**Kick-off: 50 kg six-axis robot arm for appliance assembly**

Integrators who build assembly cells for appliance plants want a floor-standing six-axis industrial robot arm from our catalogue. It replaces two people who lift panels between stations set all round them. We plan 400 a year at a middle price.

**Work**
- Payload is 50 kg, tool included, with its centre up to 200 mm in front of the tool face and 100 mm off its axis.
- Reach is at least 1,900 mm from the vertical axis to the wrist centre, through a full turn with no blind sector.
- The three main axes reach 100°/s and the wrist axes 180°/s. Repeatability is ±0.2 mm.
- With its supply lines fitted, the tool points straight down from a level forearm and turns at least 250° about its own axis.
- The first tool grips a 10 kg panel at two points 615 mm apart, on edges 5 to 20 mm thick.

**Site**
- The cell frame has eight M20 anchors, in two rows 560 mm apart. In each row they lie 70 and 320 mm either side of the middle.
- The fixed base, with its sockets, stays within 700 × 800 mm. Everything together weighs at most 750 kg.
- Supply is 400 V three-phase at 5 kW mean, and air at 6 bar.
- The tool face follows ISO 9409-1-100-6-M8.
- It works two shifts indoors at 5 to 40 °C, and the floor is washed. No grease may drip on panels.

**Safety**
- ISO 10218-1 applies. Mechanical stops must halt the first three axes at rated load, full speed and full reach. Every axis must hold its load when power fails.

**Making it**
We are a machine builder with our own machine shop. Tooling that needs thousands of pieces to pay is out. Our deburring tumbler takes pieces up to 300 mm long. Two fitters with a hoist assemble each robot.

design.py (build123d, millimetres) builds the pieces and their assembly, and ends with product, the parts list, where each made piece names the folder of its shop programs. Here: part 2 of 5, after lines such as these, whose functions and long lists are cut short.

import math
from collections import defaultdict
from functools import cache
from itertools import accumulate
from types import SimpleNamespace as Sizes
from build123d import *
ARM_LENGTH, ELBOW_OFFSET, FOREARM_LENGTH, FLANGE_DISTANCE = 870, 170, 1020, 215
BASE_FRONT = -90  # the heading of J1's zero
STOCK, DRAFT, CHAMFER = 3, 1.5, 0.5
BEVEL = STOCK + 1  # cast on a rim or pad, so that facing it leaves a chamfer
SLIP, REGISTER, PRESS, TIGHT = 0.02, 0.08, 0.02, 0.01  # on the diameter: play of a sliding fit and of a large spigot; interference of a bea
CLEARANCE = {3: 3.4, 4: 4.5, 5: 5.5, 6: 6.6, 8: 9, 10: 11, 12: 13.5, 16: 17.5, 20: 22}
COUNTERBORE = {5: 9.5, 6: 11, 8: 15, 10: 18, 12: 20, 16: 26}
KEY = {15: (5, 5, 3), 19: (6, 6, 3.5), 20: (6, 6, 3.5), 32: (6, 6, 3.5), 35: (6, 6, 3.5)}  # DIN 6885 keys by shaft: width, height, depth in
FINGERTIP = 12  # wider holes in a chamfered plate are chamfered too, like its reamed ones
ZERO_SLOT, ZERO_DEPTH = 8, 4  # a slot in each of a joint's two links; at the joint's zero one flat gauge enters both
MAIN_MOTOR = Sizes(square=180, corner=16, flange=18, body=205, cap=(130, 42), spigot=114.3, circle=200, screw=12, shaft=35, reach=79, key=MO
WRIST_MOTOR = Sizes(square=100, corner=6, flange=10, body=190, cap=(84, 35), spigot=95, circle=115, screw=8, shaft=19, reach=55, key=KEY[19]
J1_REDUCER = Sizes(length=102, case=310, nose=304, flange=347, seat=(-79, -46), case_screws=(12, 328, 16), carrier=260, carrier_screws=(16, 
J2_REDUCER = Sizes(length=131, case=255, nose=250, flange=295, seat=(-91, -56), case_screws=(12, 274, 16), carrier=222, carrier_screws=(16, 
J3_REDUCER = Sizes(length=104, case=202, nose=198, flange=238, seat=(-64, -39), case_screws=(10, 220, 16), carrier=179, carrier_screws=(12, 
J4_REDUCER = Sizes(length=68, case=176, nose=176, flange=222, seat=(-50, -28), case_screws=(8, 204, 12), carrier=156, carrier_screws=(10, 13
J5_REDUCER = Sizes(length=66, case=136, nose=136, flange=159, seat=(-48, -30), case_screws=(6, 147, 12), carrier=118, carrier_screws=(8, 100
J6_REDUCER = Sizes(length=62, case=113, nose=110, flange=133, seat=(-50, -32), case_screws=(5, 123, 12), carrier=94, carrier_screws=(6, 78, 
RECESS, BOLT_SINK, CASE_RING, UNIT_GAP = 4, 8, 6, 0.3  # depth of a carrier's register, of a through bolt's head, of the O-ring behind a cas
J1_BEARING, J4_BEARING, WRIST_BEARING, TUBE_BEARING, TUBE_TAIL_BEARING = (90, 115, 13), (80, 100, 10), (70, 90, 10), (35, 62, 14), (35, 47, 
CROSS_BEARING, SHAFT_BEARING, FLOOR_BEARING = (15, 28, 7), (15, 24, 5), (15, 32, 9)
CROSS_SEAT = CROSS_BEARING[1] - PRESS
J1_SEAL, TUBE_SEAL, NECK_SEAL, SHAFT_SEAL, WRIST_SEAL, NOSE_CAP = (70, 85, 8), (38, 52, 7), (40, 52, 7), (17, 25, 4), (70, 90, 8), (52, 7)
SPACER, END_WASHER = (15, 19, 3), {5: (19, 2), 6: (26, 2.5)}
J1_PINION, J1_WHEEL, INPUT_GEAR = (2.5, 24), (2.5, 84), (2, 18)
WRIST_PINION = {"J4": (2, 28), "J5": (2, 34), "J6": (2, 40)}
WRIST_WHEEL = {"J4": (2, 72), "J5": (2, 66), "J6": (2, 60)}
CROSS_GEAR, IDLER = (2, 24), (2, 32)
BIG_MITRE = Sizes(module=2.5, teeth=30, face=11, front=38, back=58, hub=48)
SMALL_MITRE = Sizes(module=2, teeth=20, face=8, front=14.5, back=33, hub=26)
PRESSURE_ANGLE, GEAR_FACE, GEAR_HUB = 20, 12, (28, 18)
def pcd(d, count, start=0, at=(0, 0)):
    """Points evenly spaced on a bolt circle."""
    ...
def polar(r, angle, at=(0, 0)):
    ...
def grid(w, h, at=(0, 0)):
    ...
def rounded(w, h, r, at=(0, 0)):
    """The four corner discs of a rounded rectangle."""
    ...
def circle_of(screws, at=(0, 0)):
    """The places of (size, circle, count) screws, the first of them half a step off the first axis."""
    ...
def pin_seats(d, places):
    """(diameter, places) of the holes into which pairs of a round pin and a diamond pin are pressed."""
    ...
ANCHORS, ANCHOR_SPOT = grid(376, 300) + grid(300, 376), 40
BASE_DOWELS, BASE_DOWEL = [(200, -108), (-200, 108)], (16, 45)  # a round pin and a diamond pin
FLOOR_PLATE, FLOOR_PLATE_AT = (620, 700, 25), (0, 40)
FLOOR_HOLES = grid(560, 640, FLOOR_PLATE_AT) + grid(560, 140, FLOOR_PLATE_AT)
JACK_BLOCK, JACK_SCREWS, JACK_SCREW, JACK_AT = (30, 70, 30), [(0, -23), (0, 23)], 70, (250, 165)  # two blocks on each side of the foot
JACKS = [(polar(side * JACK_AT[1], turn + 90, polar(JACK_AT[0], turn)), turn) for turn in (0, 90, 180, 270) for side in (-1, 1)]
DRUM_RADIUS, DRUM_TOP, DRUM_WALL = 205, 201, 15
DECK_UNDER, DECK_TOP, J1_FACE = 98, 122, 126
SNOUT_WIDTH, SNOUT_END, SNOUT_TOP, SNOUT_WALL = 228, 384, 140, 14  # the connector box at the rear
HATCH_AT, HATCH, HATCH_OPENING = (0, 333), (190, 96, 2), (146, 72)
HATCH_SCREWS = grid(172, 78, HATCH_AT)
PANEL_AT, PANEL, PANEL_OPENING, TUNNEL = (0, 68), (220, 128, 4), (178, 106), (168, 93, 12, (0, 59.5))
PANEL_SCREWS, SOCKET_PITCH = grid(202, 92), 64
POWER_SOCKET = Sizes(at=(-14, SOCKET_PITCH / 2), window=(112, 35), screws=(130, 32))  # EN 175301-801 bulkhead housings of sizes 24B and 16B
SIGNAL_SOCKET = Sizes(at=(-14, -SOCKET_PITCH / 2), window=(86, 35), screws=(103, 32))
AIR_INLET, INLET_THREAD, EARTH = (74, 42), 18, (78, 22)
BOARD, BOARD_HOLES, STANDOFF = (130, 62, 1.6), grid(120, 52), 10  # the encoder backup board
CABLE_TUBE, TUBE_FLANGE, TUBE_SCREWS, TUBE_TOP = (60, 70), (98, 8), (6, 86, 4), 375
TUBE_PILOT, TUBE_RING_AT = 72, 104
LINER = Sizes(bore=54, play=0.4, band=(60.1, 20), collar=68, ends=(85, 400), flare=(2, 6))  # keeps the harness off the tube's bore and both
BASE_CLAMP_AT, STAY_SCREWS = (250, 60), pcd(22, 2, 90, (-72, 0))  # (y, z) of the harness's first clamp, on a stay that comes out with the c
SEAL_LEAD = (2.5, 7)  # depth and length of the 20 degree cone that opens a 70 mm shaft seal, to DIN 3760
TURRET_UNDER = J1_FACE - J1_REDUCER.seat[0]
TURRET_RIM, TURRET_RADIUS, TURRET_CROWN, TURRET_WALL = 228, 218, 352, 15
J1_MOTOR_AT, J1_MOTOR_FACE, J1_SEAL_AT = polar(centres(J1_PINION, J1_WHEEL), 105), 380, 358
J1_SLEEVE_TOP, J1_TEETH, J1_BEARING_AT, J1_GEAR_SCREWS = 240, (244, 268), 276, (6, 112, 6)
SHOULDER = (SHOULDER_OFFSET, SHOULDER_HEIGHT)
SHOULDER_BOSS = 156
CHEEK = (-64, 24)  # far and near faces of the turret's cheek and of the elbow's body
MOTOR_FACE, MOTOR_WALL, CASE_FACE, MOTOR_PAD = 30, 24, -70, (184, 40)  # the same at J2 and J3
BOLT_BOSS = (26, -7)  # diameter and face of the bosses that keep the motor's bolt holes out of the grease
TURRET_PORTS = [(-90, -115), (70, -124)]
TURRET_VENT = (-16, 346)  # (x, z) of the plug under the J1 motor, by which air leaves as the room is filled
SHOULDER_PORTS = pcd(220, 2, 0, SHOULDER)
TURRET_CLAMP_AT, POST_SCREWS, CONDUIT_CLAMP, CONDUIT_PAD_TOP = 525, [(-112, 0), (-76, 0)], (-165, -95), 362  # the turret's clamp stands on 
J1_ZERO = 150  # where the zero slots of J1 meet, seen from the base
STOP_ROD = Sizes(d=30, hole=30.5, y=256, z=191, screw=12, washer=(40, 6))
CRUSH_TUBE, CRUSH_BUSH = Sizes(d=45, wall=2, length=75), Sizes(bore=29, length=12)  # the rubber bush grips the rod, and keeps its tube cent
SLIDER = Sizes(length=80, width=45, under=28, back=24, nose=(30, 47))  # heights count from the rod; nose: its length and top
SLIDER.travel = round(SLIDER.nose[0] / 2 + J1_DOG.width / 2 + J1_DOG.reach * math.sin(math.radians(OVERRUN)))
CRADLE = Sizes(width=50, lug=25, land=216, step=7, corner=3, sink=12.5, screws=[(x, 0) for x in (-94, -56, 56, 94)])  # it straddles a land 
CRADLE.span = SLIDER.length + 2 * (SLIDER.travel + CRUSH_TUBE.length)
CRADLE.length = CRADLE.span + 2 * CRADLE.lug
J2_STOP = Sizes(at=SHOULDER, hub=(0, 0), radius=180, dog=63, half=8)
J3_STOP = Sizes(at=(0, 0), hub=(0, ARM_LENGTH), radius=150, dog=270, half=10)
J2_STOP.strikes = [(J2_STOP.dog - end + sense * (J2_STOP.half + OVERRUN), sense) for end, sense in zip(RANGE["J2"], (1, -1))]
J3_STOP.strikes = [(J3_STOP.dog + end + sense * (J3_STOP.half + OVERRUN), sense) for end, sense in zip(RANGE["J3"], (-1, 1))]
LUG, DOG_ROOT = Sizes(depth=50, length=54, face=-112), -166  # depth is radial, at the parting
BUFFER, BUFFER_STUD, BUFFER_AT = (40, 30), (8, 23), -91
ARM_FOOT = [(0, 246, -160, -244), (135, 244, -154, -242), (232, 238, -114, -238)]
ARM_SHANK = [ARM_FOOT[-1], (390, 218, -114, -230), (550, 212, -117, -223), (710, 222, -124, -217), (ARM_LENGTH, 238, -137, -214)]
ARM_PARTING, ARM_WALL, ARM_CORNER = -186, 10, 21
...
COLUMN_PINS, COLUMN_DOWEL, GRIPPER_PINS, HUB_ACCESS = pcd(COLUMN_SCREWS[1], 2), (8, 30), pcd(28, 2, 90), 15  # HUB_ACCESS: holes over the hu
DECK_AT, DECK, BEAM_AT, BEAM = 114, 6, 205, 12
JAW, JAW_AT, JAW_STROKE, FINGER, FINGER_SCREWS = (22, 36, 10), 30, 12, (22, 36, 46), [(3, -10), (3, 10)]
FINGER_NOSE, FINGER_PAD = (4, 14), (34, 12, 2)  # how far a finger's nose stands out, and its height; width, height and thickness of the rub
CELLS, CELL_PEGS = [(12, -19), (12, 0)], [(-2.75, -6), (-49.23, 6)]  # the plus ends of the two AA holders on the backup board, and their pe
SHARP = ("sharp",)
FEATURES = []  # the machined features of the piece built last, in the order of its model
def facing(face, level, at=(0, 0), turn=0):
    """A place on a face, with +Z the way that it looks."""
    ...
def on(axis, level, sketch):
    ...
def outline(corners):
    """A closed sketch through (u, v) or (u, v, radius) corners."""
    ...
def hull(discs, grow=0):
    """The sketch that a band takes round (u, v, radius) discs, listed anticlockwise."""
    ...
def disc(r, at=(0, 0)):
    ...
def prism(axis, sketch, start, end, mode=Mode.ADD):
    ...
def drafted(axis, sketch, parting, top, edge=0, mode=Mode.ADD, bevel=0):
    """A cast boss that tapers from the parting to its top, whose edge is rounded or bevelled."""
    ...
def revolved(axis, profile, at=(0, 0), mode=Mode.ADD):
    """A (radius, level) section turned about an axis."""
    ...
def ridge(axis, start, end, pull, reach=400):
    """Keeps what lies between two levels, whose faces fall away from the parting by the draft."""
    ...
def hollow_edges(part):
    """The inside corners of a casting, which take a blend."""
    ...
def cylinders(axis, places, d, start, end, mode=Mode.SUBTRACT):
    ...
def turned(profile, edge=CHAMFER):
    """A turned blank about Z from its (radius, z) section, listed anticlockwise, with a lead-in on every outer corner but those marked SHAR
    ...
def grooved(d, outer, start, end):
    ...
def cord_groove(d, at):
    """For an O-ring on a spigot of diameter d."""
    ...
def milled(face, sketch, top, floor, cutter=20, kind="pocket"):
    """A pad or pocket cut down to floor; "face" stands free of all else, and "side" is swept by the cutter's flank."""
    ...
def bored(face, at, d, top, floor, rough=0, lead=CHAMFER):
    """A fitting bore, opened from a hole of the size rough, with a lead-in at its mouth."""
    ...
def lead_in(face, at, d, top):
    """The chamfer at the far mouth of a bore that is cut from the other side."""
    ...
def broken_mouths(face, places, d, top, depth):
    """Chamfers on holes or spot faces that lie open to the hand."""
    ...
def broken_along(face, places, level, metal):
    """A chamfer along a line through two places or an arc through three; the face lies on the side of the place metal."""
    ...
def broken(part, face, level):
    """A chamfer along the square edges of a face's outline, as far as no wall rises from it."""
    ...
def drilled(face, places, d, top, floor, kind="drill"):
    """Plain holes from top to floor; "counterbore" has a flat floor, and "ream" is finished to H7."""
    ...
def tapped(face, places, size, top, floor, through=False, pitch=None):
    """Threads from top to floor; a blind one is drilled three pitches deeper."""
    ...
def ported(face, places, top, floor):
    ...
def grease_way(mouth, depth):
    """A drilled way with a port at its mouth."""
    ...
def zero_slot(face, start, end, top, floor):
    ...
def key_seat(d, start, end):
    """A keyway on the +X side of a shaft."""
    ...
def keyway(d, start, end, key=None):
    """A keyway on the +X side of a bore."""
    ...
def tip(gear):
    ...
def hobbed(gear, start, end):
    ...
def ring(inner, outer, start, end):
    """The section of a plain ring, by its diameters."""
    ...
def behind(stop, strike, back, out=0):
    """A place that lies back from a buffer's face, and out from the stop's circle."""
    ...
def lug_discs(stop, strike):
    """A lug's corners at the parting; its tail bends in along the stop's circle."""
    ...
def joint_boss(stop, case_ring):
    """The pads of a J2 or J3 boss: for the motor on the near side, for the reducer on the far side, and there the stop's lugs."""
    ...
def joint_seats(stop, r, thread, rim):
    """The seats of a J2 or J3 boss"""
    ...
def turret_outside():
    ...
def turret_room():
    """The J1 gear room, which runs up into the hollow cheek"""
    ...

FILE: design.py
@cache
def shoulder_room():
    """The J2 gear room"""
    r, m, back = J2_REDUCER.case / 2 - STOCK, MAIN_MOTOR.spigot / 2 - STOCK, MOTOR_FACE - MOTOR_WALL
    with BuildPart() as p:
        revolved("Y", [(0, CASE_FACE - STOCK), (r, CASE_FACE - STOCK), (r, back, 6), (m, back), (m, MOTOR_FACE + STOCK), (0, MOTOR_FACE + STOCK)], SHOULDER)
        cylinders("Y", pcd(MAIN_MOTOR.circle, 4, 45, SHOULDER), *BOLT_BOSS, MOTOR_FACE)
    return p.part


VENT_MOUTH = facing("+Y", J1_MOTOR_AT[1] + 96, TURRET_VENT)


def make_turret():
    r, m, top = J1_REDUCER, MAIN_MOTOR, J1_MOTOR_FACE
    with BuildPart() as p:
        add(turret_outside())
        add([turret_room(), shoulder_room()], mode=Mode.SUBTRACT)
        ported("+Y", SHOULDER_PORTS, CHEEK[1], MOTOR_FACE - MOTOR_WALL - 1)
        ported("+Z", TURRET_PORTS, TURRET_CROWN - 5, TURRET_CROWN - 24)
        grease_way(VENT_MOUTH, 44)
        milled("-Z", disc(TURRET_RIM + 2), TURRET_UNDER - STOCK, TURRET_UNDER)
        bored("-Z", (0, 0), r.case, TURRET_UNDER, TURRET_UNDER + 26, r.case - 2 * STOCK)
        tapped("-Z", circle_of(r.case_screws), r.case_screws[0], TURRET_UNDER, TURRET_UNDER + 21)
        zero_slot("-Z", *(polar(radius, J1_ZERO - BASE_FRONT) for radius in (DRUM_RADIUS - 24, TURRET_RIM + 6)), TURRET_UNDER, TURRET_UNDER + ZERO_DEPTH)
        milled("-Z", disc(J1_BEARING[1] / 2 + 17), J1_BEARING_AT - 2 - STOCK, J1_BEARING_AT - 2)
        bored("-Z", (0, 0), J1_BEARING[1] + SLIP, J1_BEARING_AT - 2, J1_BEARING_AT + J1_BEARING[2] + 0.5, J1_BEARING[1] - 12, 1)  # slides over the bearing as the turret is lowered
        milled("+Z", outline([(16, -64, 9), (16, 39.6, 3), (70, 39.6, 9), (70, 236, 9), (-145, 236, 9), (-145, -64, 9)]), top + 8, top, 16)
        bored("+Z", J1_MOTOR_AT, m.spigot, top, top - 23)
        tapped("+Z", pcd(m.circle, 4, 45, J1_MOTOR_AT), m.screw, top, top - 26)
        bored("-Z", (0, 0), J1_SEAL[1], J1_SEAL_AT, J1_SEAL_AT + J1_SEAL[2], CABLE_TUBE[1] + 8)
        tapped("+Z", POST_SCREWS, 6, top, top - 14)
        milled("+Z", hull(rounded(52, EARS + 40, 11, CONDUIT_CLAMP)), CONDUIT_PAD_TOP + 8, CONDUIT_PAD_TOP)
        tapped("+Z", pcd(EARS, 2, 90, CONDUIT_CLAMP), 6, CONDUIT_PAD_TOP, CONDUIT_PAD_TOP - 14)
        joint_seats(J2_STOP, J2_REDUCER, 24, SHOULDER_BOSS)
        for level in (top, CONDUIT_PAD_TOP):
            broken(p.part, "+Z", level)
    return p.part


def arm_sections(rows, wall=0):
    """Sections of the lower arm's skin, or of the room inside it; their sides fall away from the parting."""
    lean, sections = math.tan(math.radians(2 * DRAFT)), []
    for z, width, near, far in rows:
        half, r = width / 2 - wall, ARM_CORNER - wall
        side = [(half - lean * (ARM_PARTING - far), far + wall, r), (half, ARM_PARTING), (half - lean * (near - ARM_PARTING), near - wall, r)]
        sections.append(on("Z", z, outline(side + [(-c[0], *c[1:]) for c in side[::-1]])))
    return sections


def dog_sketch(stop):
    """At the parting; with its draft taken off, its flanks are radial where they meet the buffers."""
    draft, half = (BUFFER_AT - ARM_PARTING) * math.tan(math.radians(DRAFT)), LUG.depth / 2
    inner = max(-half, HUB + 4 - stop.radius)  # clear of the hub's machined face
    flanks = [(stop.dog + side * stop.half, side, out) for side, out in ((-1, inner), (-1, half), (1, half), (1, inner))]
    return outline([(*polar(draft, angle + 90 * side, polar(stop.radius + out, angle, stop.hub)), 8) for angle, side, out in flanks])


@cache
def arm_outside():
    with BuildPart() as p:
        loft(arm_sections(ARM_FOOT), ruled=True)
        loft(arm_sections(ARM_SHANK))
        for at, _, face, cover in ARM_HUBS:
            near, far = face + RECESS + STOCK, cover - STOCK
            revolved("Y", [(0, far), (HUB - BEVEL, far), (HUB, far + BEVEL), (HUB + 2, ARM_PARTING), (HUB, near - BEVEL), (HUB - BEVEL, near), (46, near), (44, face - 6, 3), (0, face - 6)], at)
            revolved("Y", [(0, face - 6), (43, face - 6), (45, near + 5), (0, near + 5)], at, Mode.SUBTRACT)
        for stop in (J2_STOP, J3_STOP):
            drafted("Y", dog_sketch(stop), ARM_PARTING, CASE_FACE, 2)
        for side in (-1, 1):
            drafted("Y", hull(rounded(GATE_PAD.width, 20, 5, (0, GATE_PAD.face - STOCK + 10))), ARM_PARTING, ARM_PARTING + side * GATE_PAD.height, bevel=BEVEL)
    return p.part


@cache
def arm_room():
    """One room from hub to hub, which carries the harness"""
    with BuildPart() as p:
        loft(arm_sections(ARM_FOOT + ARM_SHANK[1:], ARM_WALL), ruled=True)
        for at, _, face, cover in ARM_HUBS:
            floor = face - HUB_DISC - 2
            cylinders("Y", [at], 2 * HUB - 4, floor, face + 40)
            revolved("Y", [(0, cover - STOCK), (HUB_CUP, cover - STOCK), (HUB_CUP, floor - 1, 3), (0, floor - 1)], at)
        for stop in (J2_STOP, J3_STOP):
            prism("Y", dog_sketch(stop), DOG_ROOT, CASE_FACE, Mode.SUBTRACT)
        prism("Y", hull(rounded(32, EARS + 24, 12, (0, ARM_WINDOW[0]))), ARM_CLAMP_FACE - 20, ARM_CLAMP_FACE + STOCK, Mode.SUBTRACT)
        cylinders("Y", [(0, ARM_WINDOW[0])], ARM_WINDOW[1], ARM_PARTING, -108, Mode.ADD)
        cylinders("Y", [(0, z) for z in ARM_EYES[0]], ARM_EYES[1], -244, -108, Mode.ADD)
    return p.part


def hub_outlet(at, face):
    """On the rear of a hub's rim."""
    level, near = face - HUB_OUTLET.depth, face + RECESS + STOCK - BEVEL
    return facing("-X", -HUB - 2 * (near - level) / (near - ARM_PARTING), (level, at[1]))


def make_lower_arm():
    with BuildPart() as p:
        add(arm_outside())
        add(arm_room(), mode=Mode.SUBTRACT)
        for at, r, face, cover in ARM_HUBS:
            size, seat = r.carrier_screws[0], face - HUB_DISC
            ported("-Y", [at], seat - 3, face - 6)  # by which the casting is bolted down for milling, then plugged for good
            grease_way(hub_outlet(at, face), HUB - HUB_OUTLET.radius + 6)
            drilled("+Y", [polar(HUB_OUTLET.radius, 180, at)], 8, face - 6, face - HUB_OUTLET.depth + 1)
            milled("+Y", disc(HUB + 1, at), face + RECESS + 2 * STOCK, face + RECESS)
            bored("+Y", at, r.carrier, face + RECESS, face, 86)
            drilled("+Y", circle_of(r.carrier_screws, at), CLEARANCE[size], face, seat - 4)
            milled("-Y", disc(HUB + 2, at), cover - STOCK, cover)
            drilled("-Y", circle_of(r.carrier_screws, at), COUNTERBORE[size], seat - 5, seat, "counterbore")
            tapped("-Y", circle_of(COVER_SCREWS, at), 5, cover, cover + 10)
        milled("+Y", outline(grid(GATE_PAD.width + 4, 20, (0, GATE_PAD.face - 10))), ARM_PARTING + GATE_PAD.height, ARM_PARTING - GATE_PAD.height - 1, kind="side")
        for stop in (J2_STOP, J3_STOP):
            zero_slot("+Y", *(polar(stop.radius + side * LUG.depth / 2, stop.dog, stop.hub) for side in (-1, 1)), CASE_FACE, CASE_FACE - ZERO_DEPTH)
        milled("+Y", hull(rounded(36, EARS + 28, 12, (0, ARM_WINDOW[0]))), ARM_CLAMP_FACE + STOCK, ARM_CLAMP_FACE)
        tapped("+Y", pcd(EARS, 2, 90, (0, ARM_WINDOW[0])), 6, ARM_CLAMP_FACE, ARM_CLAMP_FACE - 10)
    return p.part


@cache
def elbow_outside():
    with BuildPart() as case:
        prism("X", hull(GEAR_CASE), CASE_REAR - 10, CASE_FRONT + STOCK)
        ridge("X", CASE_REAR - 6, 400, "Y")
    with BuildPart() as p:
        drafted("Y", hull(ELBOW_BODY), 0, CHEEK[1], 10)
        drafted("Y", hull(ELBOW_BODY), 0, CHEEK[0], 8)
        ear = hull([(*behind(J3_STOP, J3_STOP.strikes[0], back, out), r) for back, out, r in ((66, -4, 28), (40, 9, 26), (20, -38, 26), (84, -56, 26))])
        drafted("Y", ear, 0, CHEEK[0] + 6, 4)
        drafted("Y", ear, 0, 8, 4)
        add(case.part)
        joint_boss(J3_STOP, J3_REDUCER.flange / 2 + 3)
        drafted("Y", hull(rounded(62, 78, 12, CARRIER_AT)), 100, CARRIER_FACE + STOCK)
        drafted("Y", hull(rounded(80, 32, 12, ELBOW_CLAMP)), -90, ELBOW_CLAMP_FACE - STOCK)
        fillet(hollow_edges(p.part), 3)
    return p.part


@cache
def elbow_room():
    """The J3 gear room, which runs into the hollow gusset"""
    r, m, back = J3_REDUCER.case / 2 - STOCK, MAIN_MOTOR.spigot / 2 - STOCK, MOTOR_FACE - MOTOR_WALL
    with BuildPart() as p:
        prism("Y", hull(ELBOW_BODY, -ELBOW_WALL), CHEEK[0] + ELBOW_WALL, back)
        cylinders("Y", [(0, 0)], J3_REDUCER.flange + 8, CASE_FACE, CASE_FACE + 34)
        for strike in J3_STOP.strikes:
            prism("Y", hull(lug_discs(J3_STOP, strike)), CASE_FACE, CASE_FACE + 34, Mode.SUBTRACT)
        prism("Y", outline([(250, 60), (250, 200), (CASE_REAR - 6, 200), (CASE_REAR - 6, 60)]), *CHEEK, Mode.SUBTRACT)
        revolved("Y", [(0, CASE_FACE - STOCK), (r, CASE_FACE - STOCK), (r, back - 2), (m, back - 2), (m, MOTOR_FACE + STOCK), (0, MOTOR_FACE + STOCK)])
        cylinders("Y", pcd(MAIN_MOTOR.circle, 4, 45), *BOLT_BOSS, MOTOR_FACE)
    return p.part


@cache
def gear_case_room():
    with BuildPart() as p:
        prism("X", hull(GEAR_CASE, -CASE_WALL), CASE_FLOOR, CASE_FRONT + STOCK)
        fillet(p.faces().sort_by(Axis.X)[0].edges(), 3)
    return p.part


def make_elbow_housing():
    m = WRIST_MOTOR
    with BuildPart() as p:
        add(elbow_outside())
        add([elbow_room(), gear_case_room()], mode=Mode.SUBTRACT)
        ported("+Y", ELBOW_PORTS, CHEEK[1], MOTOR_FACE - MOTOR_WALL)
        joint_seats(J3_STOP, J3_REDUCER, 24, ELBOW_BOSS + 8)
        milled("+Y", hull(rounded(66, 82, 12, CARRIER_AT)), CARRIER_FACE + STOCK, CARRIER_FACE)
        tapped("+Y", CARRIER_SCREWS, 8, CARRIER_FACE, CARRIER_FACE - 17)
        milled("-Y", hull(rounded(84, 36, 12, ELBOW_CLAMP)), ELBOW_CLAMP_FACE - STOCK, ELBOW_CLAMP_FACE)
        broken(p.part, "-Y", ELBOW_CLAMP_FACE)
        tapped("-Y", [(ELBOW_CLAMP[0] + s * EARS / 2, ELBOW_CLAMP[1]) for s in (-1, 1)], 6, ELBOW_CLAMP_FACE, ELBOW_CLAMP_FACE + 11)
        milled("+X", hull(GEAR_CASE, 2), CASE_FRONT + STOCK, CASE_FRONT)
        broken(p.part, "+X", CASE_FRONT)
        tapped("+X", LID_SCREWS + J4_LONG_SCREWS, 8, CASE_FRONT, CASE_FRONT - 20)
        seat = CASE_FLOOR - FLOOR_BEARING[2] - 2 * FLOAT
        bored("+X", J4_AT, FLOOR_BEARING[1] + SLIP, CASE_FLOOR, seat, lead=1)
        drilled("+X", [J4_AT], FLOOR_RECESS[0], seat, CASE_FLOOR - FLOOR_RECESS[1], "counterbore")
        drilled("+X", LID_DOWELS, DOWEL[0], CASE_FRONT, CASE_FRONT - 14, "blind ream")
        drilled("+X", CASE_TOOLING, CLEARANCE[8], CASE_FRONT, CASE_REAR - 6)
        for at in WRIST_MOTOR_AT.values():
            milled("-X", hull(rounded(m.square + 3, m.square + 3, 9, at)), CASE_REAR - 6, CASE_REAR, 10)
            bored("+X", at, m.spigot, CASE_FLOOR, CASE_REAR - 7, lead=0)  # in one set-up with the lid's dowel holes
            lead_in("-X", at, m.spigot, CASE_REAR)
            tapped("-X", pcd(m.circle, 4, 45, at), m.screw, CASE_REAR, CASE_REAR + 17)
    return p.part


@cache
def forearm_outside():
    rear, front = J4_FACE - RECESS - STOCK, FOREARM_END + STOCK
    with BuildPart() as p:
        revolved("X", [(0, rear), (FOREARM_SKIN[0][0], rear), *FOREARM_SKIN, (FOREARM_SKIN[-1][0], front), (0, front)])
        for x in HOSE_PADS:
            drafted("Z", hull(rounded(EARS + 26, 32, 12, (x, 0))), 50, HOSE_PAD_TOP + STOCK)
        fillet(hollow_edges(p.part), 6)
    return p.part


@cache
def forearm_room():
    rear, front, mouth, neck = J4_FACE - RECESS - STOCK, FOREARM_END + STOCK, WRIST_SPIGOT / 2 - STOCK, TUBE_SEAL[1] / 2 - 4
    (root, _, _), (waist, start, _), (slim, end, _), _ = FOREARM_SKIN
    with BuildPart() as p:
        revolved("X", [(0, rear), (neck, rear), (neck, J4_FACE + 20), (44, J4_FACE + 22, 4), (46, J4_FACE + 34, 4), (root - FOREARM_ROOT_WALL - 4, J4_FACE + 36, 8), (waist - FOREARM_WALL, start, 400), (slim - FOREARM_WALL, end, 100), (mouth, FOREARM_END - 34, 8), (mouth, front), (0, front)])
        prism("Z", hull(rounded(HOSE_PADS[1] - HOSE_PADS[0] + EARS + 26, 24, 11, (sum(HOSE_PADS) / 2, 0))), 46, 70, Mode.SUBTRACT)
    return p.part


FOREARM_OUTLET = facing("-Y", -FOREARM_SKIN[0][0], (J4_FACE + J4_OUTLET.depth, 0))


def make_forearm():
    r, rear = J4_REDUCER, J4_FACE - RECESS
    with BuildPart() as p:
        add(forearm_outside())
        add(forearm_room(), mode=Mode.SUBTRACT)
        milled("-X", disc(FOREARM_SKIN[0][0] + 2), rear - STOCK, rear, kind="face")
        bored("-X", (0, 0), r.carrier, rear, J4_FACE, TUBE_SEAL[1] - 8)
        bored("-X", (0, 0), TUBE_SEAL[1], J4_FACE, J4_FACE + TUBE_SEAL[2], TUBE_SEAL[1] - 8)
        tapped("-X", circle_of(r.carrier_screws), r.carrier_screws[0], J4_FACE, J4_FACE + 23)
        grease_way(FOREARM_OUTLET, FOREARM_SKIN[0][0] - J4_OUTLET.radius + 4)
        drilled("-X", [(-J4_OUTLET.radius, 0)], 8, J4_FACE, J4_FACE + J4_OUTLET.depth - 1)
        milled("+X", disc(FOREARM_SKIN[-1][0] + 2), FOREARM_END + STOCK, FOREARM_END, kind="face")
        bored("+X", (0, 0), WRIST_SPIGOT, FOREARM_END, FOREARM_END - 18, WRIST_SPIGOT - 2 * STOCK)
        tapped("+X", circle_of(WRIST_SCREWS), 8, FOREARM_END, FOREARM_END - 18)
        drilled("+X", [WRIST_PIN], DOWEL[0], FOREARM_END, FOREARM_END - 11, "blind ream")
        zero_slot("+Z", (rear - 4, 0), (rear + 16, 0), FOREARM_SKIN[0][0], FOREARM_SKIN[0][0] - ZERO_DEPTH)
        for x in HOSE_PADS:
            milled("+Z", hull(rounded(EARS + 34, BRACKET_WIDTH + 4, 12, (x, 0))), HOSE_PAD_TOP + STOCK + 1, HOSE_PAD_TOP)
            tapped("+Z", [(x + s * EARS / 2, 0) for s in (-1, 1)], 6, HOSE_PAD_TOP, HOSE_PAD_TOP - 14)
    return p.part


WRIST_REAR = WRIST_FLANGE - RECESS
TUBE_BEARING_END = BIG_MITRE.back + TUBE_BEARING[2]
SPRING_SEAT, RETAINER_FACE = BIG_MITRE.back - WAVE_SPRING.fitted, MESH_SHIM.thickness - WRIST_REAR


@cache
def wrist_outside():
    with BuildPart() as barrel:
        far, near = J5_FACE - 5, CARTRIDGE_FACE + 5
        revolved("Y", [(0, far), (WRIST_BOSS, far), (WRIST_BOSS, J5_FACE + 22, 4), (WRIST_NOSE, J5_FACE + 28, 6), (WRIST_NOSE, near), (0, near)])
        ridge("Y", far + 1, near - 1, "Z")
    with BuildPart() as p:
        rear, nose = WRIST_REAR - 2, NOSE_BOSS
        revolved("X", [(0, rear), (WRIST_NECK[0][0], rear), *WRIST_NECK[1:], (WRIST_NOSE - 6, -8), (nose, 20), (nose, WRIST_NOSE + 2), (0, WRIST_NOSE + 4)])
        add(barrel.part)
        fillet(hollow_edges(p.part), 4)
    return p.part


@cache
def wrist_room():
    """Round the two nested mitre pairs, and along the neck"""
    seat, rear = TUBE_BEARING[1] / 2 - 4.5, WRIST_REAR - 2
    with BuildPart() as p:
        revolved("X", [(0, rear), (44, rear), (44, -190), (43, -150), (35, -86), (seat, -80), (seat, -49), (33, -48), (WRIST_ROOM, -39), (WRIST_ROOM, -14), (30, 0), (0, 0)])
        revolved("Y", [(0, J5_FACE - 4), (J5_PILOT / 2 - STOCK, J5_FACE - 4), (J5_PILOT / 2 - STOCK, -46), (WRIST_ROOM + 1, -42), (WRIST_ROOM + 1, 38, 8), (0, 38)])
    return p.part

def make_wrist_body():
    bore, (start, end, rise) = TUBE_BEARING[1] / 2, NECK_LEAD
    spigot, rim = WRIST_SPIGOT / 2 - REGISTER / 2, WRIST_NECK[0][0]
    with BuildPart() as p:
        add(wrist_outside())
        add(wrist_room(), mode=Mode.SUBTRACT)
        revolved("X", [(0, WRIST_REAR - 3), (85, WRIST_REAR - 3), (85, WRIST_FLANGE + CHAMFER), (rim, WRIST_FLANGE + CHAMFER), (rim - CHAMFER, WRIST_FLANGE), (spigot, WRIST_FLANGE), (spigot, WRIST_REAR + CHAMFER), (spigot - CHAMFER, WRIST_REAR), (0, WRIST_REAR)], mode=Mode.SUBTRACT)
        revolved("X", [(0, -end), (bore + rise, -end), (bore, -start), (bore, -SPRING_SEAT), (0, -SPRING_SEAT)], mode=Mode.SUBTRACT)
        revolved("X", ring(WRIST_SEAT.d, 170, WRIST_SEAT.face, WRIST_SEAT.face + WRIST_SEAT.width), mode=Mode.SUBTRACT)
        drilled("-X", circle_of(WRIST_SCREWS), CLEARANCE[8], WRIST_FLANGE, WRIST_SEAT.face)
        drilled("-X", [WRIST_PIN], DOWEL[0] + 0.1, WRIST_FLANGE, WRIST_SEAT.face, "ream")  # the spigot centres, and the pin only clocks
        tapped("-X", circle_of(RETAINER_SCREWS), 5, WRIST_REAR, WRIST_REAR + 14)
        milled("+X", disc(NOSE_CAP[0] / 2 + 7.5), WRIST_NOSE + 4, WRIST_NOSE)
        for side in (-90, 90):  # between these arcs, the face runs out into the barrel
            broken_along("+X", [polar(NOSE_BOSS, side + turn) for turn in (-50, 0, 50)], WRIST_NOSE, (0, 0))
        bored("+X", (0, 0), NOSE_CAP[0], WRIST_NOSE, 30)
        milled("-Y", disc(WRIST_BOSS + 2), J5_FACE - 4, J5_FACE)
        bored("-Y", (0, 0), J5_PILOT, J5_FACE, -42, J5_PILOT - 2 * STOCK)
        tapped("-Y", circle_of(J5_REDUCER.carrier_screws), 8, J5_FACE, J5_FACE + 14)
        milled("+Y", disc(WRIST_NOSE + 2), CARTRIDGE_FACE + 4, CARTRIDGE_FACE)
        bored("-Y", (0, 0), CARTRIDGE_SPIGOT, 36, CARTRIDGE_FACE + 5, lead=0)
        lead_in("+Y", (0, 0), CARTRIDGE_SPIGOT, CARTRIDGE_FACE)
        tapped("+Y", circle_of(CARTRIDGE_SCREWS), 5, CARTRIDGE_FACE, CARTRIDGE_FACE - 10)
        zero_slot("+Y", (-104, 0), (-88, 0), WRIST_NOSE, WRIST_NOSE - 8)
        ported("+Z", [WRIST_PORT], WRIST_NOSE, WRIST_ROOM)
    return p.part


@cache
def head_outside():
    cross = (CROSS_DISTANCE, 0)
    with BuildPart() as gear_arm:
        prism("Y", hull(GEAR_ARM_SHAPE), GEAR_ARM[0] - 1, GEAR_ARM[1] + 6)
        ridge("Y", GEAR_ARM[0], GEAR_ARM[1] + 4.5, "Z")
    with BuildPart() as reducer_arm:
        prism("Y", hull(REDUCER_ARM_SHAPE), REDUCER_ARM[0] + 1, REDUCER_ARM[1] - 6)
        ridge("Y", REDUCER_ARM[1] - 4.5, REDUCER_ARM[0], "Z")
    with BuildPart() as p:
        revolved("X", [(0, 68), (12, 68.5, 6), (31, 82, 30), (HEAD_RADIUS, 124, 20), (HEAD_RADIUS, HEAD_FRONT + STOCK), (0, HEAD_FRONT + STOCK)])
        prism("Y", hull([(*cross, 29), (123, -20, 22), (123, 20, 22)]), REDUCER_ARM[0] - 8, GEAR_ARM[0] + 8)
        revolved("Y", [(0, 30), (31, 30), (42, 42, 6), (42, GEAR_ARM[0] + 8), (0, GEAR_ARM[0] + 8)], cross)
        add([gear_arm.part, reducer_arm.part])
    return p.part


@cache
def head_room():
    """Round the front mitre pair, and the two eyes of the fork"""
    mouth, front = J6_REDUCER.case / 2 - STOCK, HEAD_FRONT + STOCK
    with BuildPart() as p:
        revolved("X", [(0, 76), (10, 76), (26, 88, 8), (36, 114, 10), (mouth, 138, 4), (mouth, front), (0, front)])
        cylinders("Y", [(0, 0)], J5_REDUCER.case - 2 * STOCK, REDUCER_ARM[0], REDUCER_ARM[1] - 4.5, Mode.ADD)
        cylinders("Y", [(0, 0)], WRIST_BEARING[0] + 8, GEAR_ARM[0], GEAR_ARM[1] + 4.5, Mode.ADD)
    return p.part


def make_tilting_housing():
    cross, near, far = (CROSS_DISTANCE, 0), GEAR_ARM[1], REDUCER_ARM[1]
    with BuildPart() as p:
        add(head_outside())
        add(head_room(), mode=Mode.SUBTRACT)
        milled("+X", disc(HEAD_RADIUS + 2), HEAD_FRONT + STOCK, HEAD_FRONT)
        broken(p.part, "+X", HEAD_FRONT)
        bored("+X", (0, 0), J6_REDUCER.case, HEAD_FRONT, J6_FACE - J6_REDUCER.length - 0.5, J6_REDUCER.case - 2 * STOCK)
        tapped("+X", circle_of(J6_REDUCER.case_screws), 5, HEAD_FRONT, HEAD_FRONT - 14)
        milled("-Y", hull(REDUCER_ARM_SHAPE, 2), far - 4.5, far, kind="face")
        broken(p.part, "-Y", far)
        bored("-Y", (0, 0), J5_REDUCER.case, far, REDUCER_ARM[0] + 1, J5_REDUCER.case - 2 * STOCK)
        tapped("-Y", circle_of(J5_REDUCER.case_screws), 6, far, far + 15)
        milled("+Y", hull(GEAR_ARM_SHAPE, 2), near + 4.5, near, kind="face")
        broken(p.part, "+Y", near)
        bored("+Y", (0, 0), WRIST_BEARING[1] - 5, near, TRUNNION_AT, WRIST_BEARING[0] + 8)
        bored("-Y", (0, 0), WRIST_BEARING[1] - PRESS, GEAR_ARM[0], TRUNNION_AT + WRIST_BEARING[2], WRIST_BEARING[0] + 8, 2)  # in line with the reducer's seat, up to the bearing's shoulder
        bored("+Y", cross, CARTRIDGE_LIP[0] + 1, near, near - 5, lead=0)
        bored("+Y", cross, WRIST_BEARING[0] + 1, near - 5, CARTRIDGE_FACE, lead=0)
        bored("+Y", cross, CARTRIDGE_SPIGOT, CARTRIDGE_FACE, 10)
        tapped("+Y", circle_of(CARTRIDGE_SCREWS, cross), 5, CARTRIDGE_FACE, CARTRIDGE_FACE - 10)
        bored("+Y", IDLER_AT, JOURNAL, near, near - 5)
        tapped("+Y", [IDLER_AT], 6, near - 5, near - 18)
        tapped("+Y", GEAR_COVER_SCREWS, 5, near, near - 14)
        drilled("+Y", FORK_TOOLING, CLEARANCE[5], near, GEAR_ARM[0])
        zero_slot("+Y", (-GEAR_ARM_SHAPE[0][2] - 4, 0), (-GEAR_ARM_SHAPE[0][2], 0), near, near - 2 * ZERO_DEPTH)
        zero_slot("+X", (0, HEAD_RADIUS), (0, HEAD_RADIUS + 4), HEAD_FRONT, HEAD_FRONT - 2 * ZERO_DEPTH)
        ported("+Z", [HEAD_PORT], HEAD_RADIUS, 41)
    return p.part


def motor_gear(gear, neck):
    """A gear that is keyed on a main motor's shaft and drawn against its end by one screw."""
    m, teeth, (sleeve, start, end) = MAIN_MOTOR, INPUT_TEETH, INPUT_SLEEVE
    hole, relief = CLEARANCE[m.end_screw] / 2, m.reach - 8
    with BuildPart() as p:
        turned([(m.shaft / 2, start), (sleeve / 2, start), (sleeve / 2, end, *SHARP), (neck / 2, end), (neck / 2, teeth[0]), (tip(gear), teeth[0], *SHARP), (tip(gear), teeth[1]), (hole, teeth[1]), (hole, m.reach, *SHARP), (m.shaft / 2, m.reach)])
        grooved(m.shaft - 2, m.shaft + 9, relief, m.reach)
        keyway(m.shaft, start, relief, m.key)
        hobbed(gear, *teeth)
    return p.part


def make_j1_pinion():
    return motor_gear(J1_PINION, J1_PINION_NECK)


def make_input_gear():
    return motor_gear(INPUT_GEAR, INPUT_NECK)


def make_j1_centre_gear():
    bore, seat, r = CABLE_TUBE[1] / 2 + 4, (J1_BEARING[0] + TIGHT) / 2, tip(J1_WHEEL)
    low, high = J1_TEETH
    top, pilot = J1_BEARING_AT + J1_BEARING[2], J1_SLEEVE_TOP - RECESS
    with BuildPart() as p:
        turned([(bore, pilot), (seat, pilot), (seat, J1_SLEEVE_TOP), (64, J1_SLEEVE_TOP), (64, low), (r, low), (r, high), (seat + 4, high), (seat + 4, J1_BEARING_AT), (seat, J1_BEARING_AT), (seat, top), (bore, top)])
        hobbed(J1_WHEEL, low, high)
        drilled("+Z", circle_of(J1_GEAR_SCREWS), CLEARANCE[6], high, J1_SLEEVE_TOP)
        drilled("+Z", circle_of(J1_GEAR_SCREWS), COUNTERBORE[6], high, high - 7, "counterbore")
    return p.part


def wrist_pinion(joint):
    gear, (low, high), hub, bore = WRIST_PINION[joint], PINION_TEETH[joint], PINION_HUB / 2, WRIST_MOTOR.shaft / 2
    sink = END_WASHER[6][0] / 2 + 1
    end = [(sink, high), (sink, PINION_SEAT)] if high > PINION_SEAT else [(hub, high), (hub, PINION_SEAT)]
    with BuildPart() as p:
        turned([(bore, PINION_START), (hub, PINION_START), (hub, low), (tip(gear), low), (tip(gear), high), *end, (bore, PINION_SEAT)])
        keyway(WRIST_MOTOR.shaft, PINION_START, PINION_SEAT)
        hobbed(gear, low, high)
    return p.part


def make_j4_pinion():
    return wrist_pinion("J4")


def make_j5_pinion():
    return wrist_pinion("J5")


def make_j6_pinion():
    return wrist_pinion("J6")


def clip_groove(d, at):
    grooved(CIRCLIP[d][0], d + 1, at - 0.05, at + CIRCLIP[d][1] + 0.05)


def make_j4_centre_gear():
    gear, (low, high), bore, seat = WRIST_WHEEL["J4"], J4_TEETH, TUBE_SEAL[0] / 2 + 1.5, (TUBE_TAIL_BEARING[1] + SLIP) / 2  # the bearing slides in its seat as the forearm warms
    pilot, shoulder, hub = J4_SLEEVE_END + 3, FOREARM_LENGTH - TUBE_TAIL_AT + FLOAT, (J4_BEARING[0] + TIGHT) / 2
    with BuildPart() as p:
        turned([(seat, low), (tip(gear), low), (tip(gear), high), (hub + 3, high), (hub + 3, J4_BEARING_AT), (hub, J4_BEARING_AT), (hub, J4_SLEEVE_END), (J4_PILOT / 2, J4_SLEEVE_END), (J4_PILOT / 2, pilot), (bore, pilot), (bore, shoulder), (seat, shoulder)])
        clip_groove(J4_BEARING[0], J4_BEARING_AT + J4_BEARING[2])
        hobbed(gear, low, high)
        drilled("-Z", circle_of(J4_GEAR_SCREWS), CLEARANCE[5], low, J4_SLEEVE_END)
        drilled("-Z", circle_of(J4_GEAR_SCREWS), COUNTERBORE[5], low, low + 6, "counterbore")
    return p.part


def make_j5_wheel():
    gear, bore, hub = WRIST_WHEEL["J5"], TUBE_WHEEL_SEAT / 2, J5_WHEEL_HUB
    with BuildPart() as p:
        turned([(bore, 0), (bore + 9, 0), (bore + 9, hub), (tip(gear), hub), (tip(gear), hub + GEAR_FACE), (bore, hub + GEAR_FACE)])
        keyway(TUBE_WHEEL_SEAT, 0, hub + GEAR_FACE)
        hobbed(gear, hub, hub + GEAR_FACE)
    return p.part


def plain_wheel(gear):
    bore, hub, length = JOURNAL / 2, GEAR_HUB[0] / 2, GEAR_HUB[1]
    with BuildPart() as p:
        turned([(bore, 0), (tip(gear), 0), (tip(gear), GEAR_FACE), (hub, GEAR_FACE), (hub, length), (bore, length)])
        keyway(JOURNAL, 0, length)
        hobbed(gear, 0, GEAR_FACE)
    return p.part


def make_j6_wheel():
    return plain_wheel(WRIST_WHEEL["J6"])


def make_cross_gear():
    return plain_wheel(CROSS_GEAR)


def make_idler_gear():
    seat, lip = CROSS_SEAT / 2, GEAR_ARM[1] + SPACER[2] - CROSS_GEAR_AT
    with BuildPart() as p:
        turned([(seat - 2, 0), (tip(IDLER), 0), (tip(IDLER), GEAR_FACE), (seat, GEAR_FACE), (seat, lip), (seat - 2, lip)])
        hobbed(IDLER, 0, GEAR_FACE)
    return p.part


IDLER_PIN_TOP, IDLER_HEAD = SPACER[2] + CROSS_BEARING[2], 4


def make_idler_pin():
    r, hole, head = JOURNAL / 2 - SLIP / 2, CLEARANCE[6] / 2, SPACER[1] / 2
    with BuildPart() as p:
        turned([(hole, -4), (r, -4), (r, IDLER_PIN_TOP), (head, IDLER_PIN_TOP), (head, IDLER_PIN_TOP + IDLER_HEAD), (hole, IDLER_PIN_TOP + IDLER_HEAD)], 0.3)
    return p.part


TUBE_KEYS = [(TUBE_BEARING[0], BIG_MITRE.back - 13, BIG_MITRE.back - 1), (TUBE_WHEEL_SEAT, J5_WHEEL_AT + 1, J5_WHEEL_AT + 15)]
REDUCER_KEY, WHEEL_CLIP_AT = (J5_SHAFT, BIG_MITRE.front + 2, BIG_MITRE.back - 2), J5_WHEEL_AT + J5_WHEEL_HUB + GEAR_FACE


def make_drive_tube():
    """A ring nut on its nose clamps the mitre gear, which slides on, and the bearing against the shoulder."""
    (bore, outside), (front, rear), g, (relief, run_out) = DRIVE_TUBE, TUBE_ENDS, BIG_MITRE, MITRE_NUT.relief
    thread, gear, journal = ((TUBE_BEARING[0] + fit) / 2 for fit in (0, -SLIP, TIGHT))
    track, track_end, land, wheel = NECK_TRACK[0] / 2, TUBE_BEARING_END + NECK_TRACK[1], TUBE_SEAL[0] / 2, (TUBE_WHEEL_SEAT - SLIP) / 2
    seal, seat, nose = SHAFT_SEAL[1] / 2, (SHAFT_BEARING[1] - PRESS / 2) / 2, (CROSS_BEARING[1] - PRESS / 2) / 2
    shoulder, stop = NOSE_BEARING_AT + CROSS_BEARING[2], SHAFT_BEARING_AT + SHAFT_BEARING[2] + FLOAT
    head = [(thread - 1, front), (thread, front + 1), (thread, g.front + 1), (gear, g.front + 1), (gear, g.back), (journal, g.back), (journal, TUBE_BEARING_END), (track, TUBE_BEARING_END), (track, track_end), (outside / 2, track_end)]
    tail = [(outside / 2, TUBE_LAND_AT - TUBE_CONE), (land, TUBE_LAND_AT), (land, TUBE_TAIL_AT), (journal, TUBE_TAIL_AT), (journal, J5_WHEEL_AT), (wheel, J5_WHEEL_AT), (wheel, rear)]
    inside = [(seal, rear), (seal, rear - SHAFT_SEAL[2]), (bore / 2, rear - SHAFT_SEAL[2]), (bore / 2, stop), (seat, stop), (seat, SHAFT_BEARING_AT), (seat + 0.1, SHAFT_BEARING_AT - 1), (seat + 0.1, shoulder), (nose, shoulder), (nose, front)]
    with BuildPart() as p:
        turned(head + tail + inside, 0.3)
        grooved(relief, TUBE_BEARING[0] + 1, g.front, g.front + run_out)
        clip_groove(TUBE_WHEEL_SEAT, WHEEL_CLIP_AT)
        for key in TUBE_KEYS:
            key_seat(*key)
    return p.part


MITRE_KEY_AT = SMALL_MITRE.front + KEY_MARGIN


def keyed_shaft(collar, shoulders, wheel_at, tail=0):
    """A shaft with a small mitre gear at one end and a spur gear at the other, each held by an end screw; its keyways run out at the ends, unless a tail follows the gear."""
    r, start, end, cutter = JOURNAL / 2 - SLIP / 2, SMALL_MITRE.front + 0.5, wheel_at + GEAR_HUB[1] + tail - 0.5, KEY[JOURNAL][0]
    with BuildPart() as p:
        turned([(0, start), (r, start), (r, shoulders[0]), (collar / 2, shoulders[0]), (collar / 2, shoulders[1]), (r, shoulders[1]), (r, end), (0, end)], 0.3)
        key_seat(JOURNAL, start - cutter, MITRE_KEY_AT + SHAFT_KEY + cutter / 2)
        key_seat(JOURNAL, wheel_at + KEY_MARGIN - cutter / 2, wheel_at + KEY_MARGIN + SHAFT_KEY + cutter / 2 if tail else end + cutter)
        tapped("-Z", [(0, 0)], 5, start, start + 11)
        tapped("+Z", [(0, 0)], 5, end, end - 11)
    return p.part


def make_drive_shaft():
    return keyed_shaft(DRIVE_SHAFT, (SHAFT_BEARING_AT + SHAFT_BEARING[2], J6_WHEEL_AT - SPACER[2]), J6_WHEEL_AT, SPACER[2] + FLOOR_BEARING[2])


CROSS_BEARINGS = [CARTRIDGE_ENDS[0], CARTRIDGE_ENDS[1] - CROSS_BEARING[2]]


def make_cross_shaft():
    return keyed_shaft(SPACER[1], (CROSS_BEARINGS[0] + CROSS_BEARING[2], CROSS_BEARINGS[1]), CROSS_GEAR_AT)


def make_cartridge():
    """Carries a cross shaft; the one on the J5 axis is also the fork's trunnion, and slides through that bearing and its seal."""
    (start, end), seat, width = CARTRIDGE_ENDS, CROSS_SEAT / 2, CROSS_BEARING[2]
    spigot, outside, lip, under = CARTRIDGE_SPIGOT / 2 - SLIP / 2, (WRIST_BEARING[0] - SLIP) / 2, CARTRIDGE_LIP[0] / 2, end - CARTRIDGE_LIP[1]
    cone, free = [(outside - SEAL_LEAD[0], CARTRIDGE_FACE), (outside, CARTRIDGE_FACE + SEAL_LEAD[1])], end - width - 0.1  # only the mitre gear's bearing lies on its shoulder
    with BuildPart() as p:
        turned([(seat, start), (spigot, start), (spigot, CARTRIDGE_FACE), *cone, (outside, under), (lip, under), (lip, end), (seat, end), (seat, free), (seat - 2, free), (seat - 2, start + width), (seat, start + width)])
        drilled("+Z", circle_of(CARTRIDGE_SCREWS), CLEARANCE[5], end, CARTRIDGE_FACE)
        drilled("+Z", circle_of(CARTRIDGE_SCREWS), COUNTERBORE[5], end, end - 6, "counterbore")
    return p.part


# ================================================================ Turned and milled pieces
def make_cable_tube():
    (bore, outside), (flange, thick) = CABLE_TUBE, TUBE_FLANGE
    under, pilot = DECK_UNDER - thick, TUBE_PILOT / 2 - SLIP
    with BuildPart() as p:
        turned([(bore / 2, under), (flange / 2, under), (flange / 2, DECK_UNDER), (pilot, DECK_UNDER), (pilot, DECK_UNDER + 12), (outside / 2, DECK_UNDER + 14), (outside / 2, TUBE_TOP - SEAL_LEAD[1]), (outside / 2 - SEAL_LEAD[0], TUBE_TOP), (bore / 2, TUBE_TOP)], 1)
        cord_groove(TUBE_PILOT, TUBE_RING_AT)
        drilled("-Z", circle_of(TUBE_SCREWS), CLEARANCE[6], under, DECK_UNDER)
    return p.part


def make_tube_liner():
    n, (low, high), (out, run) = LINER, LINER.ends, LINER.flare
    bore, body, band = n.bore / 2, (CABLE_TUBE[0] - n.play) / 2, n.band[0] / 2
    bell = lambda end, sense: [(bore + out, end), (bore + out / 3, end + sense * run / 3), (bore, end + sense * run)]
    with BuildPart() as p:
        turned([(body, low), (body, TUBE_TOP - n.band[1] - 2), (band, TUBE_TOP - n.band[1]), (band, TUBE_TOP), (n.collar / 2, TUBE_TOP), (n.collar / 2, high), *bell(high, -1), *bell(low, 1)[::-1]], 0.3)
    return p.part


# The pieces of the J1 stop are drawn about the middle of its rod
def make_stop_cradle():
    c, floor, seat = CRADLE, -SLIDER.under, SNOUT_TOP - STOP_ROD.z
    across = lambda length: hull(rounded(length, c.width + 24, 11))
    with BuildPart() as p:
        prism("Z", outline(grid(c.length, c.width)), seat - c.step, SLIDER.back)
        fillet(p.edges().filter_by(Axis.Y), c.corner)
        milled("+Z", across(c.span), SLIDER.back, floor)
        milled("-Z", across(c.land + 0.2), seat - c.step, seat)
        broken(p.part, "+Y", c.width / 2)
        broken(p.part, "-Y", -c.width / 2)
        drilled("+Z", c.screws, CLEARANCE[12], floor, seat)
        drilled("+Z", c.screws, COUNTERBORE[12], floor, floor - c.sink, "counterbore")
        for face, side in (("+X", 1), ("-X", -1)):
            drilled(face, [(0, 0)], STOP_ROD.hole, side * c.length / 2, side * c.span / 2)
    return p.part


def make_stop_slider():
    s, (nose, top) = SLIDER, SLIDER.nose
    with BuildPart() as p:
        prism("Z", outline(grid(s.length, s.width)), -s.under, top)
        for side in (-1, 1):
            milled("+Z", hull(rounded(nose, s.width + 24, 11, (side * nose, 0))), top, s.back)
        drilled("+X", [(0, 0)], STOP_ROD.hole, s.length / 2, -s.length / 2)
    return p.part


def make_stop_rod():
    """Guides the slider, and ties the cradle's lugs together."""
    end = CRADLE.length / 2 - 0.25
    with BuildPart() as p:
        turned(ring(0, STOP_ROD.d, -end, end), 1)
        tapped("-Z", [(0, 0)], STOP_ROD.screw, -end, 28 - end)
        tapped("+Z", [(0, 0)], STOP_ROD.screw, end, end - 28)
    return p.part


def make_crush_tube():
    t = CRUSH_TUBE
    return sleeve(t.d - 2 * t.wall, t.d, t.length)


def make_jack_block():
    w, length, h = JACK_BLOCK
    with BuildPart() as p:
        prism("Z", outline(grid(w, length)), 0, h)
        drilled("+Z", JACK_SCREWS, CLEARANCE[10], h, 0)
        tapped("+X", [(0, h / 2)], 12, w / 2, -w / 2, through=True)
    return p.part


def make_bearing_retainer():
    """Reaches down the wrist's neck to the drive tube's bearing, takes the mitre gear's thrust, and shuts the wrist's grease in with a shaft seal and an O-ring"""
    bore, (flange, thick), nose, seat, face = RETAINER_BORE / 2, RETAINER_FLANGE, (TUBE_BEARING[1] - REGISTER) / 2, NECK_SEAL[1] / 2, RETAINER_FACE
    mouth = [(bore, NECK_SEAL_AT), (seat, NECK_SEAL_AT), (seat, NECK_SEAL_AT - NECK_SEAL[2]), (seat + 1, TUBE_BEARING_END)]
    with BuildPart() as p:
        turned([(nose, TUBE_BEARING_END), (nose, face), (flange / 2, face), (flange / 2, face + thick), (bore, face + thick), *mouth])
        cord_groove(TUBE_BEARING[1], RETAINER_RING_AT)
        drilled("+Z", circle_of(RETAINER_SCREWS), CLEARANCE[5], face + thick, face)
    return p.part


def make_gear_case_lid():
    r, front, web = J4_REDUCER, CASE_FRONT + LID, CASE_FRONT + LID_WEB
    with BuildPart() as p:
        prism("X", hull(GEAR_CASE), CASE_FRONT, front)
        drilled("+X", LID_SCREWS + J4_LONG_SCREWS, CLEARANCE[8], front, CASE_FRONT)
        for d, places in pin_seats(DOWEL[0], LID_DOWELS):
            drilled("+X", places, d, front, CASE_FRONT, "ream")
        tapped("+X", J4_SHORT_SCREWS, r.case_screws[0], front, front - 21)  # blind, for grease lies behind them
        for at in LID_PORTS:
            grease_way(facing("+X", front, at), LID + 3)
        bored("+X", J4_AT, r.case, front, web, lead=1.5)
        bored("+X", J4_AT, J4_BEARING[1], web, CASE_FRONT - 0.5)
        drilled("-X", WEB_HOLES, WEB_HOLE, CASE_FRONT, web)
        zero_slot("+X", *(polar(r.flange / 2 + out, 90, J4_AT) for out in (6, 30)), front, front - ZERO_DEPTH)
        lead_in("-X", J4_AT, J4_BEARING[1], CASE_FRONT)
    return p.part


def make_gear_cover():
    top = GEAR_ARM[1] + GEAR_COVER
    with BuildPart() as p:
        prism("Y", hull(GEAR_ARM_SHAPE), GEAR_ARM[1], top)
        fillet(p.faces().sort_by(Axis.Y)[-1].edges(), GEAR_COVER_EDGE)
        drilled("+Y", GEAR_COVER_SCREWS, CLEARANCE[5], top, GEAR_ARM[1])
        drilled("+Y", GEAR_COVER_SCREWS, COUNTERBORE[5], top, top - 9, "counterbore")
        milled("-Y", hull([(0, 0, 82 - GEAR_COVER_RIM), (116, -36, 15.5), (116, 36, 15.5)]), GEAR_ARM[1], top - 3, 16)
        for face, end in GEAR_COVER_ENDS.items():
            ported(face, [GEAR_COVER_PORT], end, end - math.copysign(GEAR_COVER_RIM + 4, end))
    return p.part


REDUCER_COVER_DEPTH = J5_REDUCER.length + J5_REDUCER.seat[0] + 3


def make_reducer_cover():
    """Closes the outer side of the J5 reducer, and has its grease outlet"""
    r, depth = J5_REDUCER, REDUCER_COVER_DEPTH
    with BuildPart() as p:
        turned([(r.case / 2 + SLIP, 0), (r.flange / 2, 0), (r.flange / 2, depth - 3), (r.flange / 2 - 2, depth - 1), (r.case / 2 - 1, depth - 1), (r.case / 2 - 12, depth + 6), (0, depth + 6), (0, depth), (r.case / 2 - 14, depth), (r.case / 2 - 14, depth - 2.5), (r.case / 2 + SLIP, depth - 2.5)])
        drilled("+Z", circle_of(r.case_screws), CLEARANCE[6], depth - 1, 0)
        ported("+Z", [(0, 0)], depth + 6, depth)
    return p.part


def make_tool_flange():
    r, back, (recess, deep) = J6_REDUCER, -FLANGE_THICKNESS, TOOL_RECESS
    with BuildPart() as p:
        turned([(0, back + RECESS), (r.carrier / 2, back + RECESS), (r.carrier / 2, back), (TOOL_FLANGE / 2, back), (TOOL_FLANGE / 2, 0), (recess / 2, 0), (recess / 2, -deep), (0, -deep)])
        drilled("+Z", circle_of(r.carrier_screws), CLEARANCE[6], 0, back + RECESS)
        drilled("+Z", circle_of(r.carrier_screws), COUNTERBORE[6], 0, -7, "counterbore")
        tapped("+Z", circle_of(TOOL_SCREWS), 8, 0, back, through=True)
        drilled("+Z", [TOOL_PIN], DOWEL[0], 0, -10, "blind ream")
        ported("+Z", [(0, 0)], -deep, back + RECESS)  # the outlet of J6's grease
        zero_slot("+Z", (TOOL_FLANGE / 2, 0), (TOOL_FLANGE / 2 + 4, 0), 0, -2 * ZERO_DEPTH)
    return p.part


def make_gripper_hub():
    pilot, bore = TOOL_RECESS[0] / 2 - REGISTER / 2, COLUMN_BORE / 2
    with BuildPart() as p:
        turned([(bore, -5), (pilot, -5), (pilot, 0), (TOOL_FLANGE / 2, 0), (TOOL_FLANGE / 2, HUB_FLANGE), (COLUMN / 2, HUB_FLANGE), (COLUMN / 2, DECK_AT), (bore, DECK_AT)])
        drilled("-Z", circle_of(TOOL_SCREWS), CLEARANCE[8], 0, HUB_FLANGE)
        drilled("-Z", [TOOL_PIN], DOWEL[0] + 0.1, 0, HUB_FLANGE, "ream")  # the pilot centres, and the pin only clocks
        tapped("+Z", circle_of(COLUMN_SCREWS), 8, DECK_AT, DECK_AT - 20)
        for d, places in pin_seats(COLUMN_DOWEL[0], COLUMN_PINS):
            drilled("+Z", places, d, DECK_AT, DECK_AT - 13, "blind ream")
    return p.part


def make_gripper_spacer():
    length = BEAM_AT - DECK_AT - DECK
    with BuildPart() as p:
        turned(ring(COLUMN_BORE, COLUMN, 0, length))
        drilled("+Z", circle_of(COLUMN_SCREWS), CLEARANCE[8], length, 0)
        drilled("+Z", COLUMN_PINS, COLUMN_DOWEL[0], length, length - 19, "blind ream")
        drilled("-Z", COLUMN_PINS, COLUMN_DOWEL[0], 0, 13, "blind ream")
    return p.part


def finger_sketch():
    w, _, length = FINGER
    out, high = FINGER_NOSE
    return outline([(w / 2, 0), (w / 2, length, 3), (-w / 2 - out, length), (-w / 2 - out, length - high), (-w / 2, length - high - 6, 10), (-w / 2, 0)])


def make_finger():
    _, d, length = FINGER
    with BuildPart() as p:
        prism("Y", finger_sketch(), -d / 2, d / 2)
        drilled("+Z", FINGER_SCREWS, CLEARANCE[5], length, 0)
        drilled("+Z", FINGER_SCREWS, COUNTERBORE[5], length, length - 24, "counterbore")
    return p.part


# ================================================================ Sheet pieces: flat ones lie on z = 0
def ears(at, along=0):
    """The two screw places of a hose clamp."""
    return pcd(EARS, 2, along, at)


def pair(unit):
    """The two screw places of a valve unit."""
    at, size = unit
    return pcd(size[0] - 24, 2, 0, at)


def plate(sketch, thickness, holes=(), threads=(), reamed=(), windows=(), chamfered=False):
    """A laser-cut plate with (diameter, places) holes and reamed holes, (size, places) threads, and the sketches of its windows; one too large to tumble is chamfered."""
    with BuildPart() as p:
        prism("Z", sketch, 0, thickness)
        FEATURES.append(Sizes(kind="plate", sketch=sketch, thickness=thickness, windows=windows))
        if chamfered:
            broken(p.part, "+Z", thickness)
            broken(p.part, "-Z", 0)
        for window in windows:
            prism("Z", window, 0, thickness, Mode.SUBTRACT)
        for d, places in holes:
            drilled("+Z", places, d, thickness, 0)
        for size, places in threads:
            tapped("+Z", places, size, thickness, 0, through=True)
        for d, places in reamed:
            drilled("+Z", places, d, thickness, 0, "ream")
        for d, places in [*(h for h in holes if h[0] > FINGERTIP), *reamed] * chamfered:
            broken_mouths("+Z", places, d, thickness, thickness)
            broken_mouths("-Z", places, d, 0, thickness)
    return p.part


SOCKETS = [POWER_SOCKET, SIGNAL_SOCKET]
SOCKET_SCREWS = [q for s in SOCKETS for q in grid(*s.screws, s.at)]
JACK_FIXINGS = [polar(y, turn + 90, at) for at, turn in JACKS for _, y in JACK_SCREWS]

def make_floor_plate():
    return plate(hull(rounded(*FLOOR_PLATE[:2], 15, FLOOR_PLATE_AT)), FLOOR_PLATE[2], [(CLEARANCE[20], FLOOR_HOLES)], [(20, ANCHORS), (10, JACK_FIXINGS)], pin_seats(BASE_DOWEL[0], BASE_DOWELS), chamfered=True)


def make_connector_plate():
    windows = [hull(rounded(*s.window, 3, s.at)) for s in SOCKETS]
    stay = [(-x, y + BASE_CLAMP_AT[1] - PANEL_AT[1]) for x, y in STAY_SCREWS]
    return plate(hull(rounded(*PANEL[:2], 8)), PANEL[2], [(CLEARANCE[6], PANEL_SCREWS + stay), (12.5, [AIR_INLET])], [(4, SOCKET_SCREWS), (6, [EARTH])], windows=windows)


def make_battery_hatch():
    return plate(hull(rounded(*HATCH[:2], 8)), HATCH[2], [(CLEARANCE[5], [(x, y - HATCH_AT[1]) for x, y in HATCH_SCREWS]), (CLEARANCE[3], BOARD_HOLES)])


def make_backup_board():
    return plate(outline(grid(*BOARD[:2])), BOARD[2], [(3.2, BOARD_HOLES), (2.64, [(x + u, y + v) for x, y in CELLS for u, v in CELL_PEGS])])


def make_mesh_shim():
    """Half a ring, slotted so that it draws out from under the slackened retainer"""
    r, slot = RETAINER_FLANGE[0] / 2, CLEARANCE[RETAINER_SCREWS[0]] / 2
    with BuildSketch() as half:
        Circle(r)
        Circle(MESH_SHIM.bore / 2, mode=Mode.SUBTRACT)
        add(outline(grid(r, 3 * r, ((r + MESH_SHIM.gap) / 2, 0))), mode=Mode.INTERSECT)
        add([hull([(MESH_SHIM.bore / 5, y, slot), (x, y, slot)]) for x, y in circle_of(RETAINER_SCREWS) if x > 0], mode=Mode.SUBTRACT)
    return plate(half.face(), MESH_SHIM.thickness)


def make_hub_cover():
    return plate(disc(HUB_COVER[0] / 2), HUB_COVER[1], [(CLEARANCE[5], circle_of(COVER_SCREWS)), (GLAND.thread + 0.5, [(0, 0)])])


def on_box(at):
    """A place on the junction box's floor, as (x, z) on the elbow."""
    return polar(-at[1], BOX_LEAN + 90, polar(at[0], BOX_LEAN, BOX_AT))
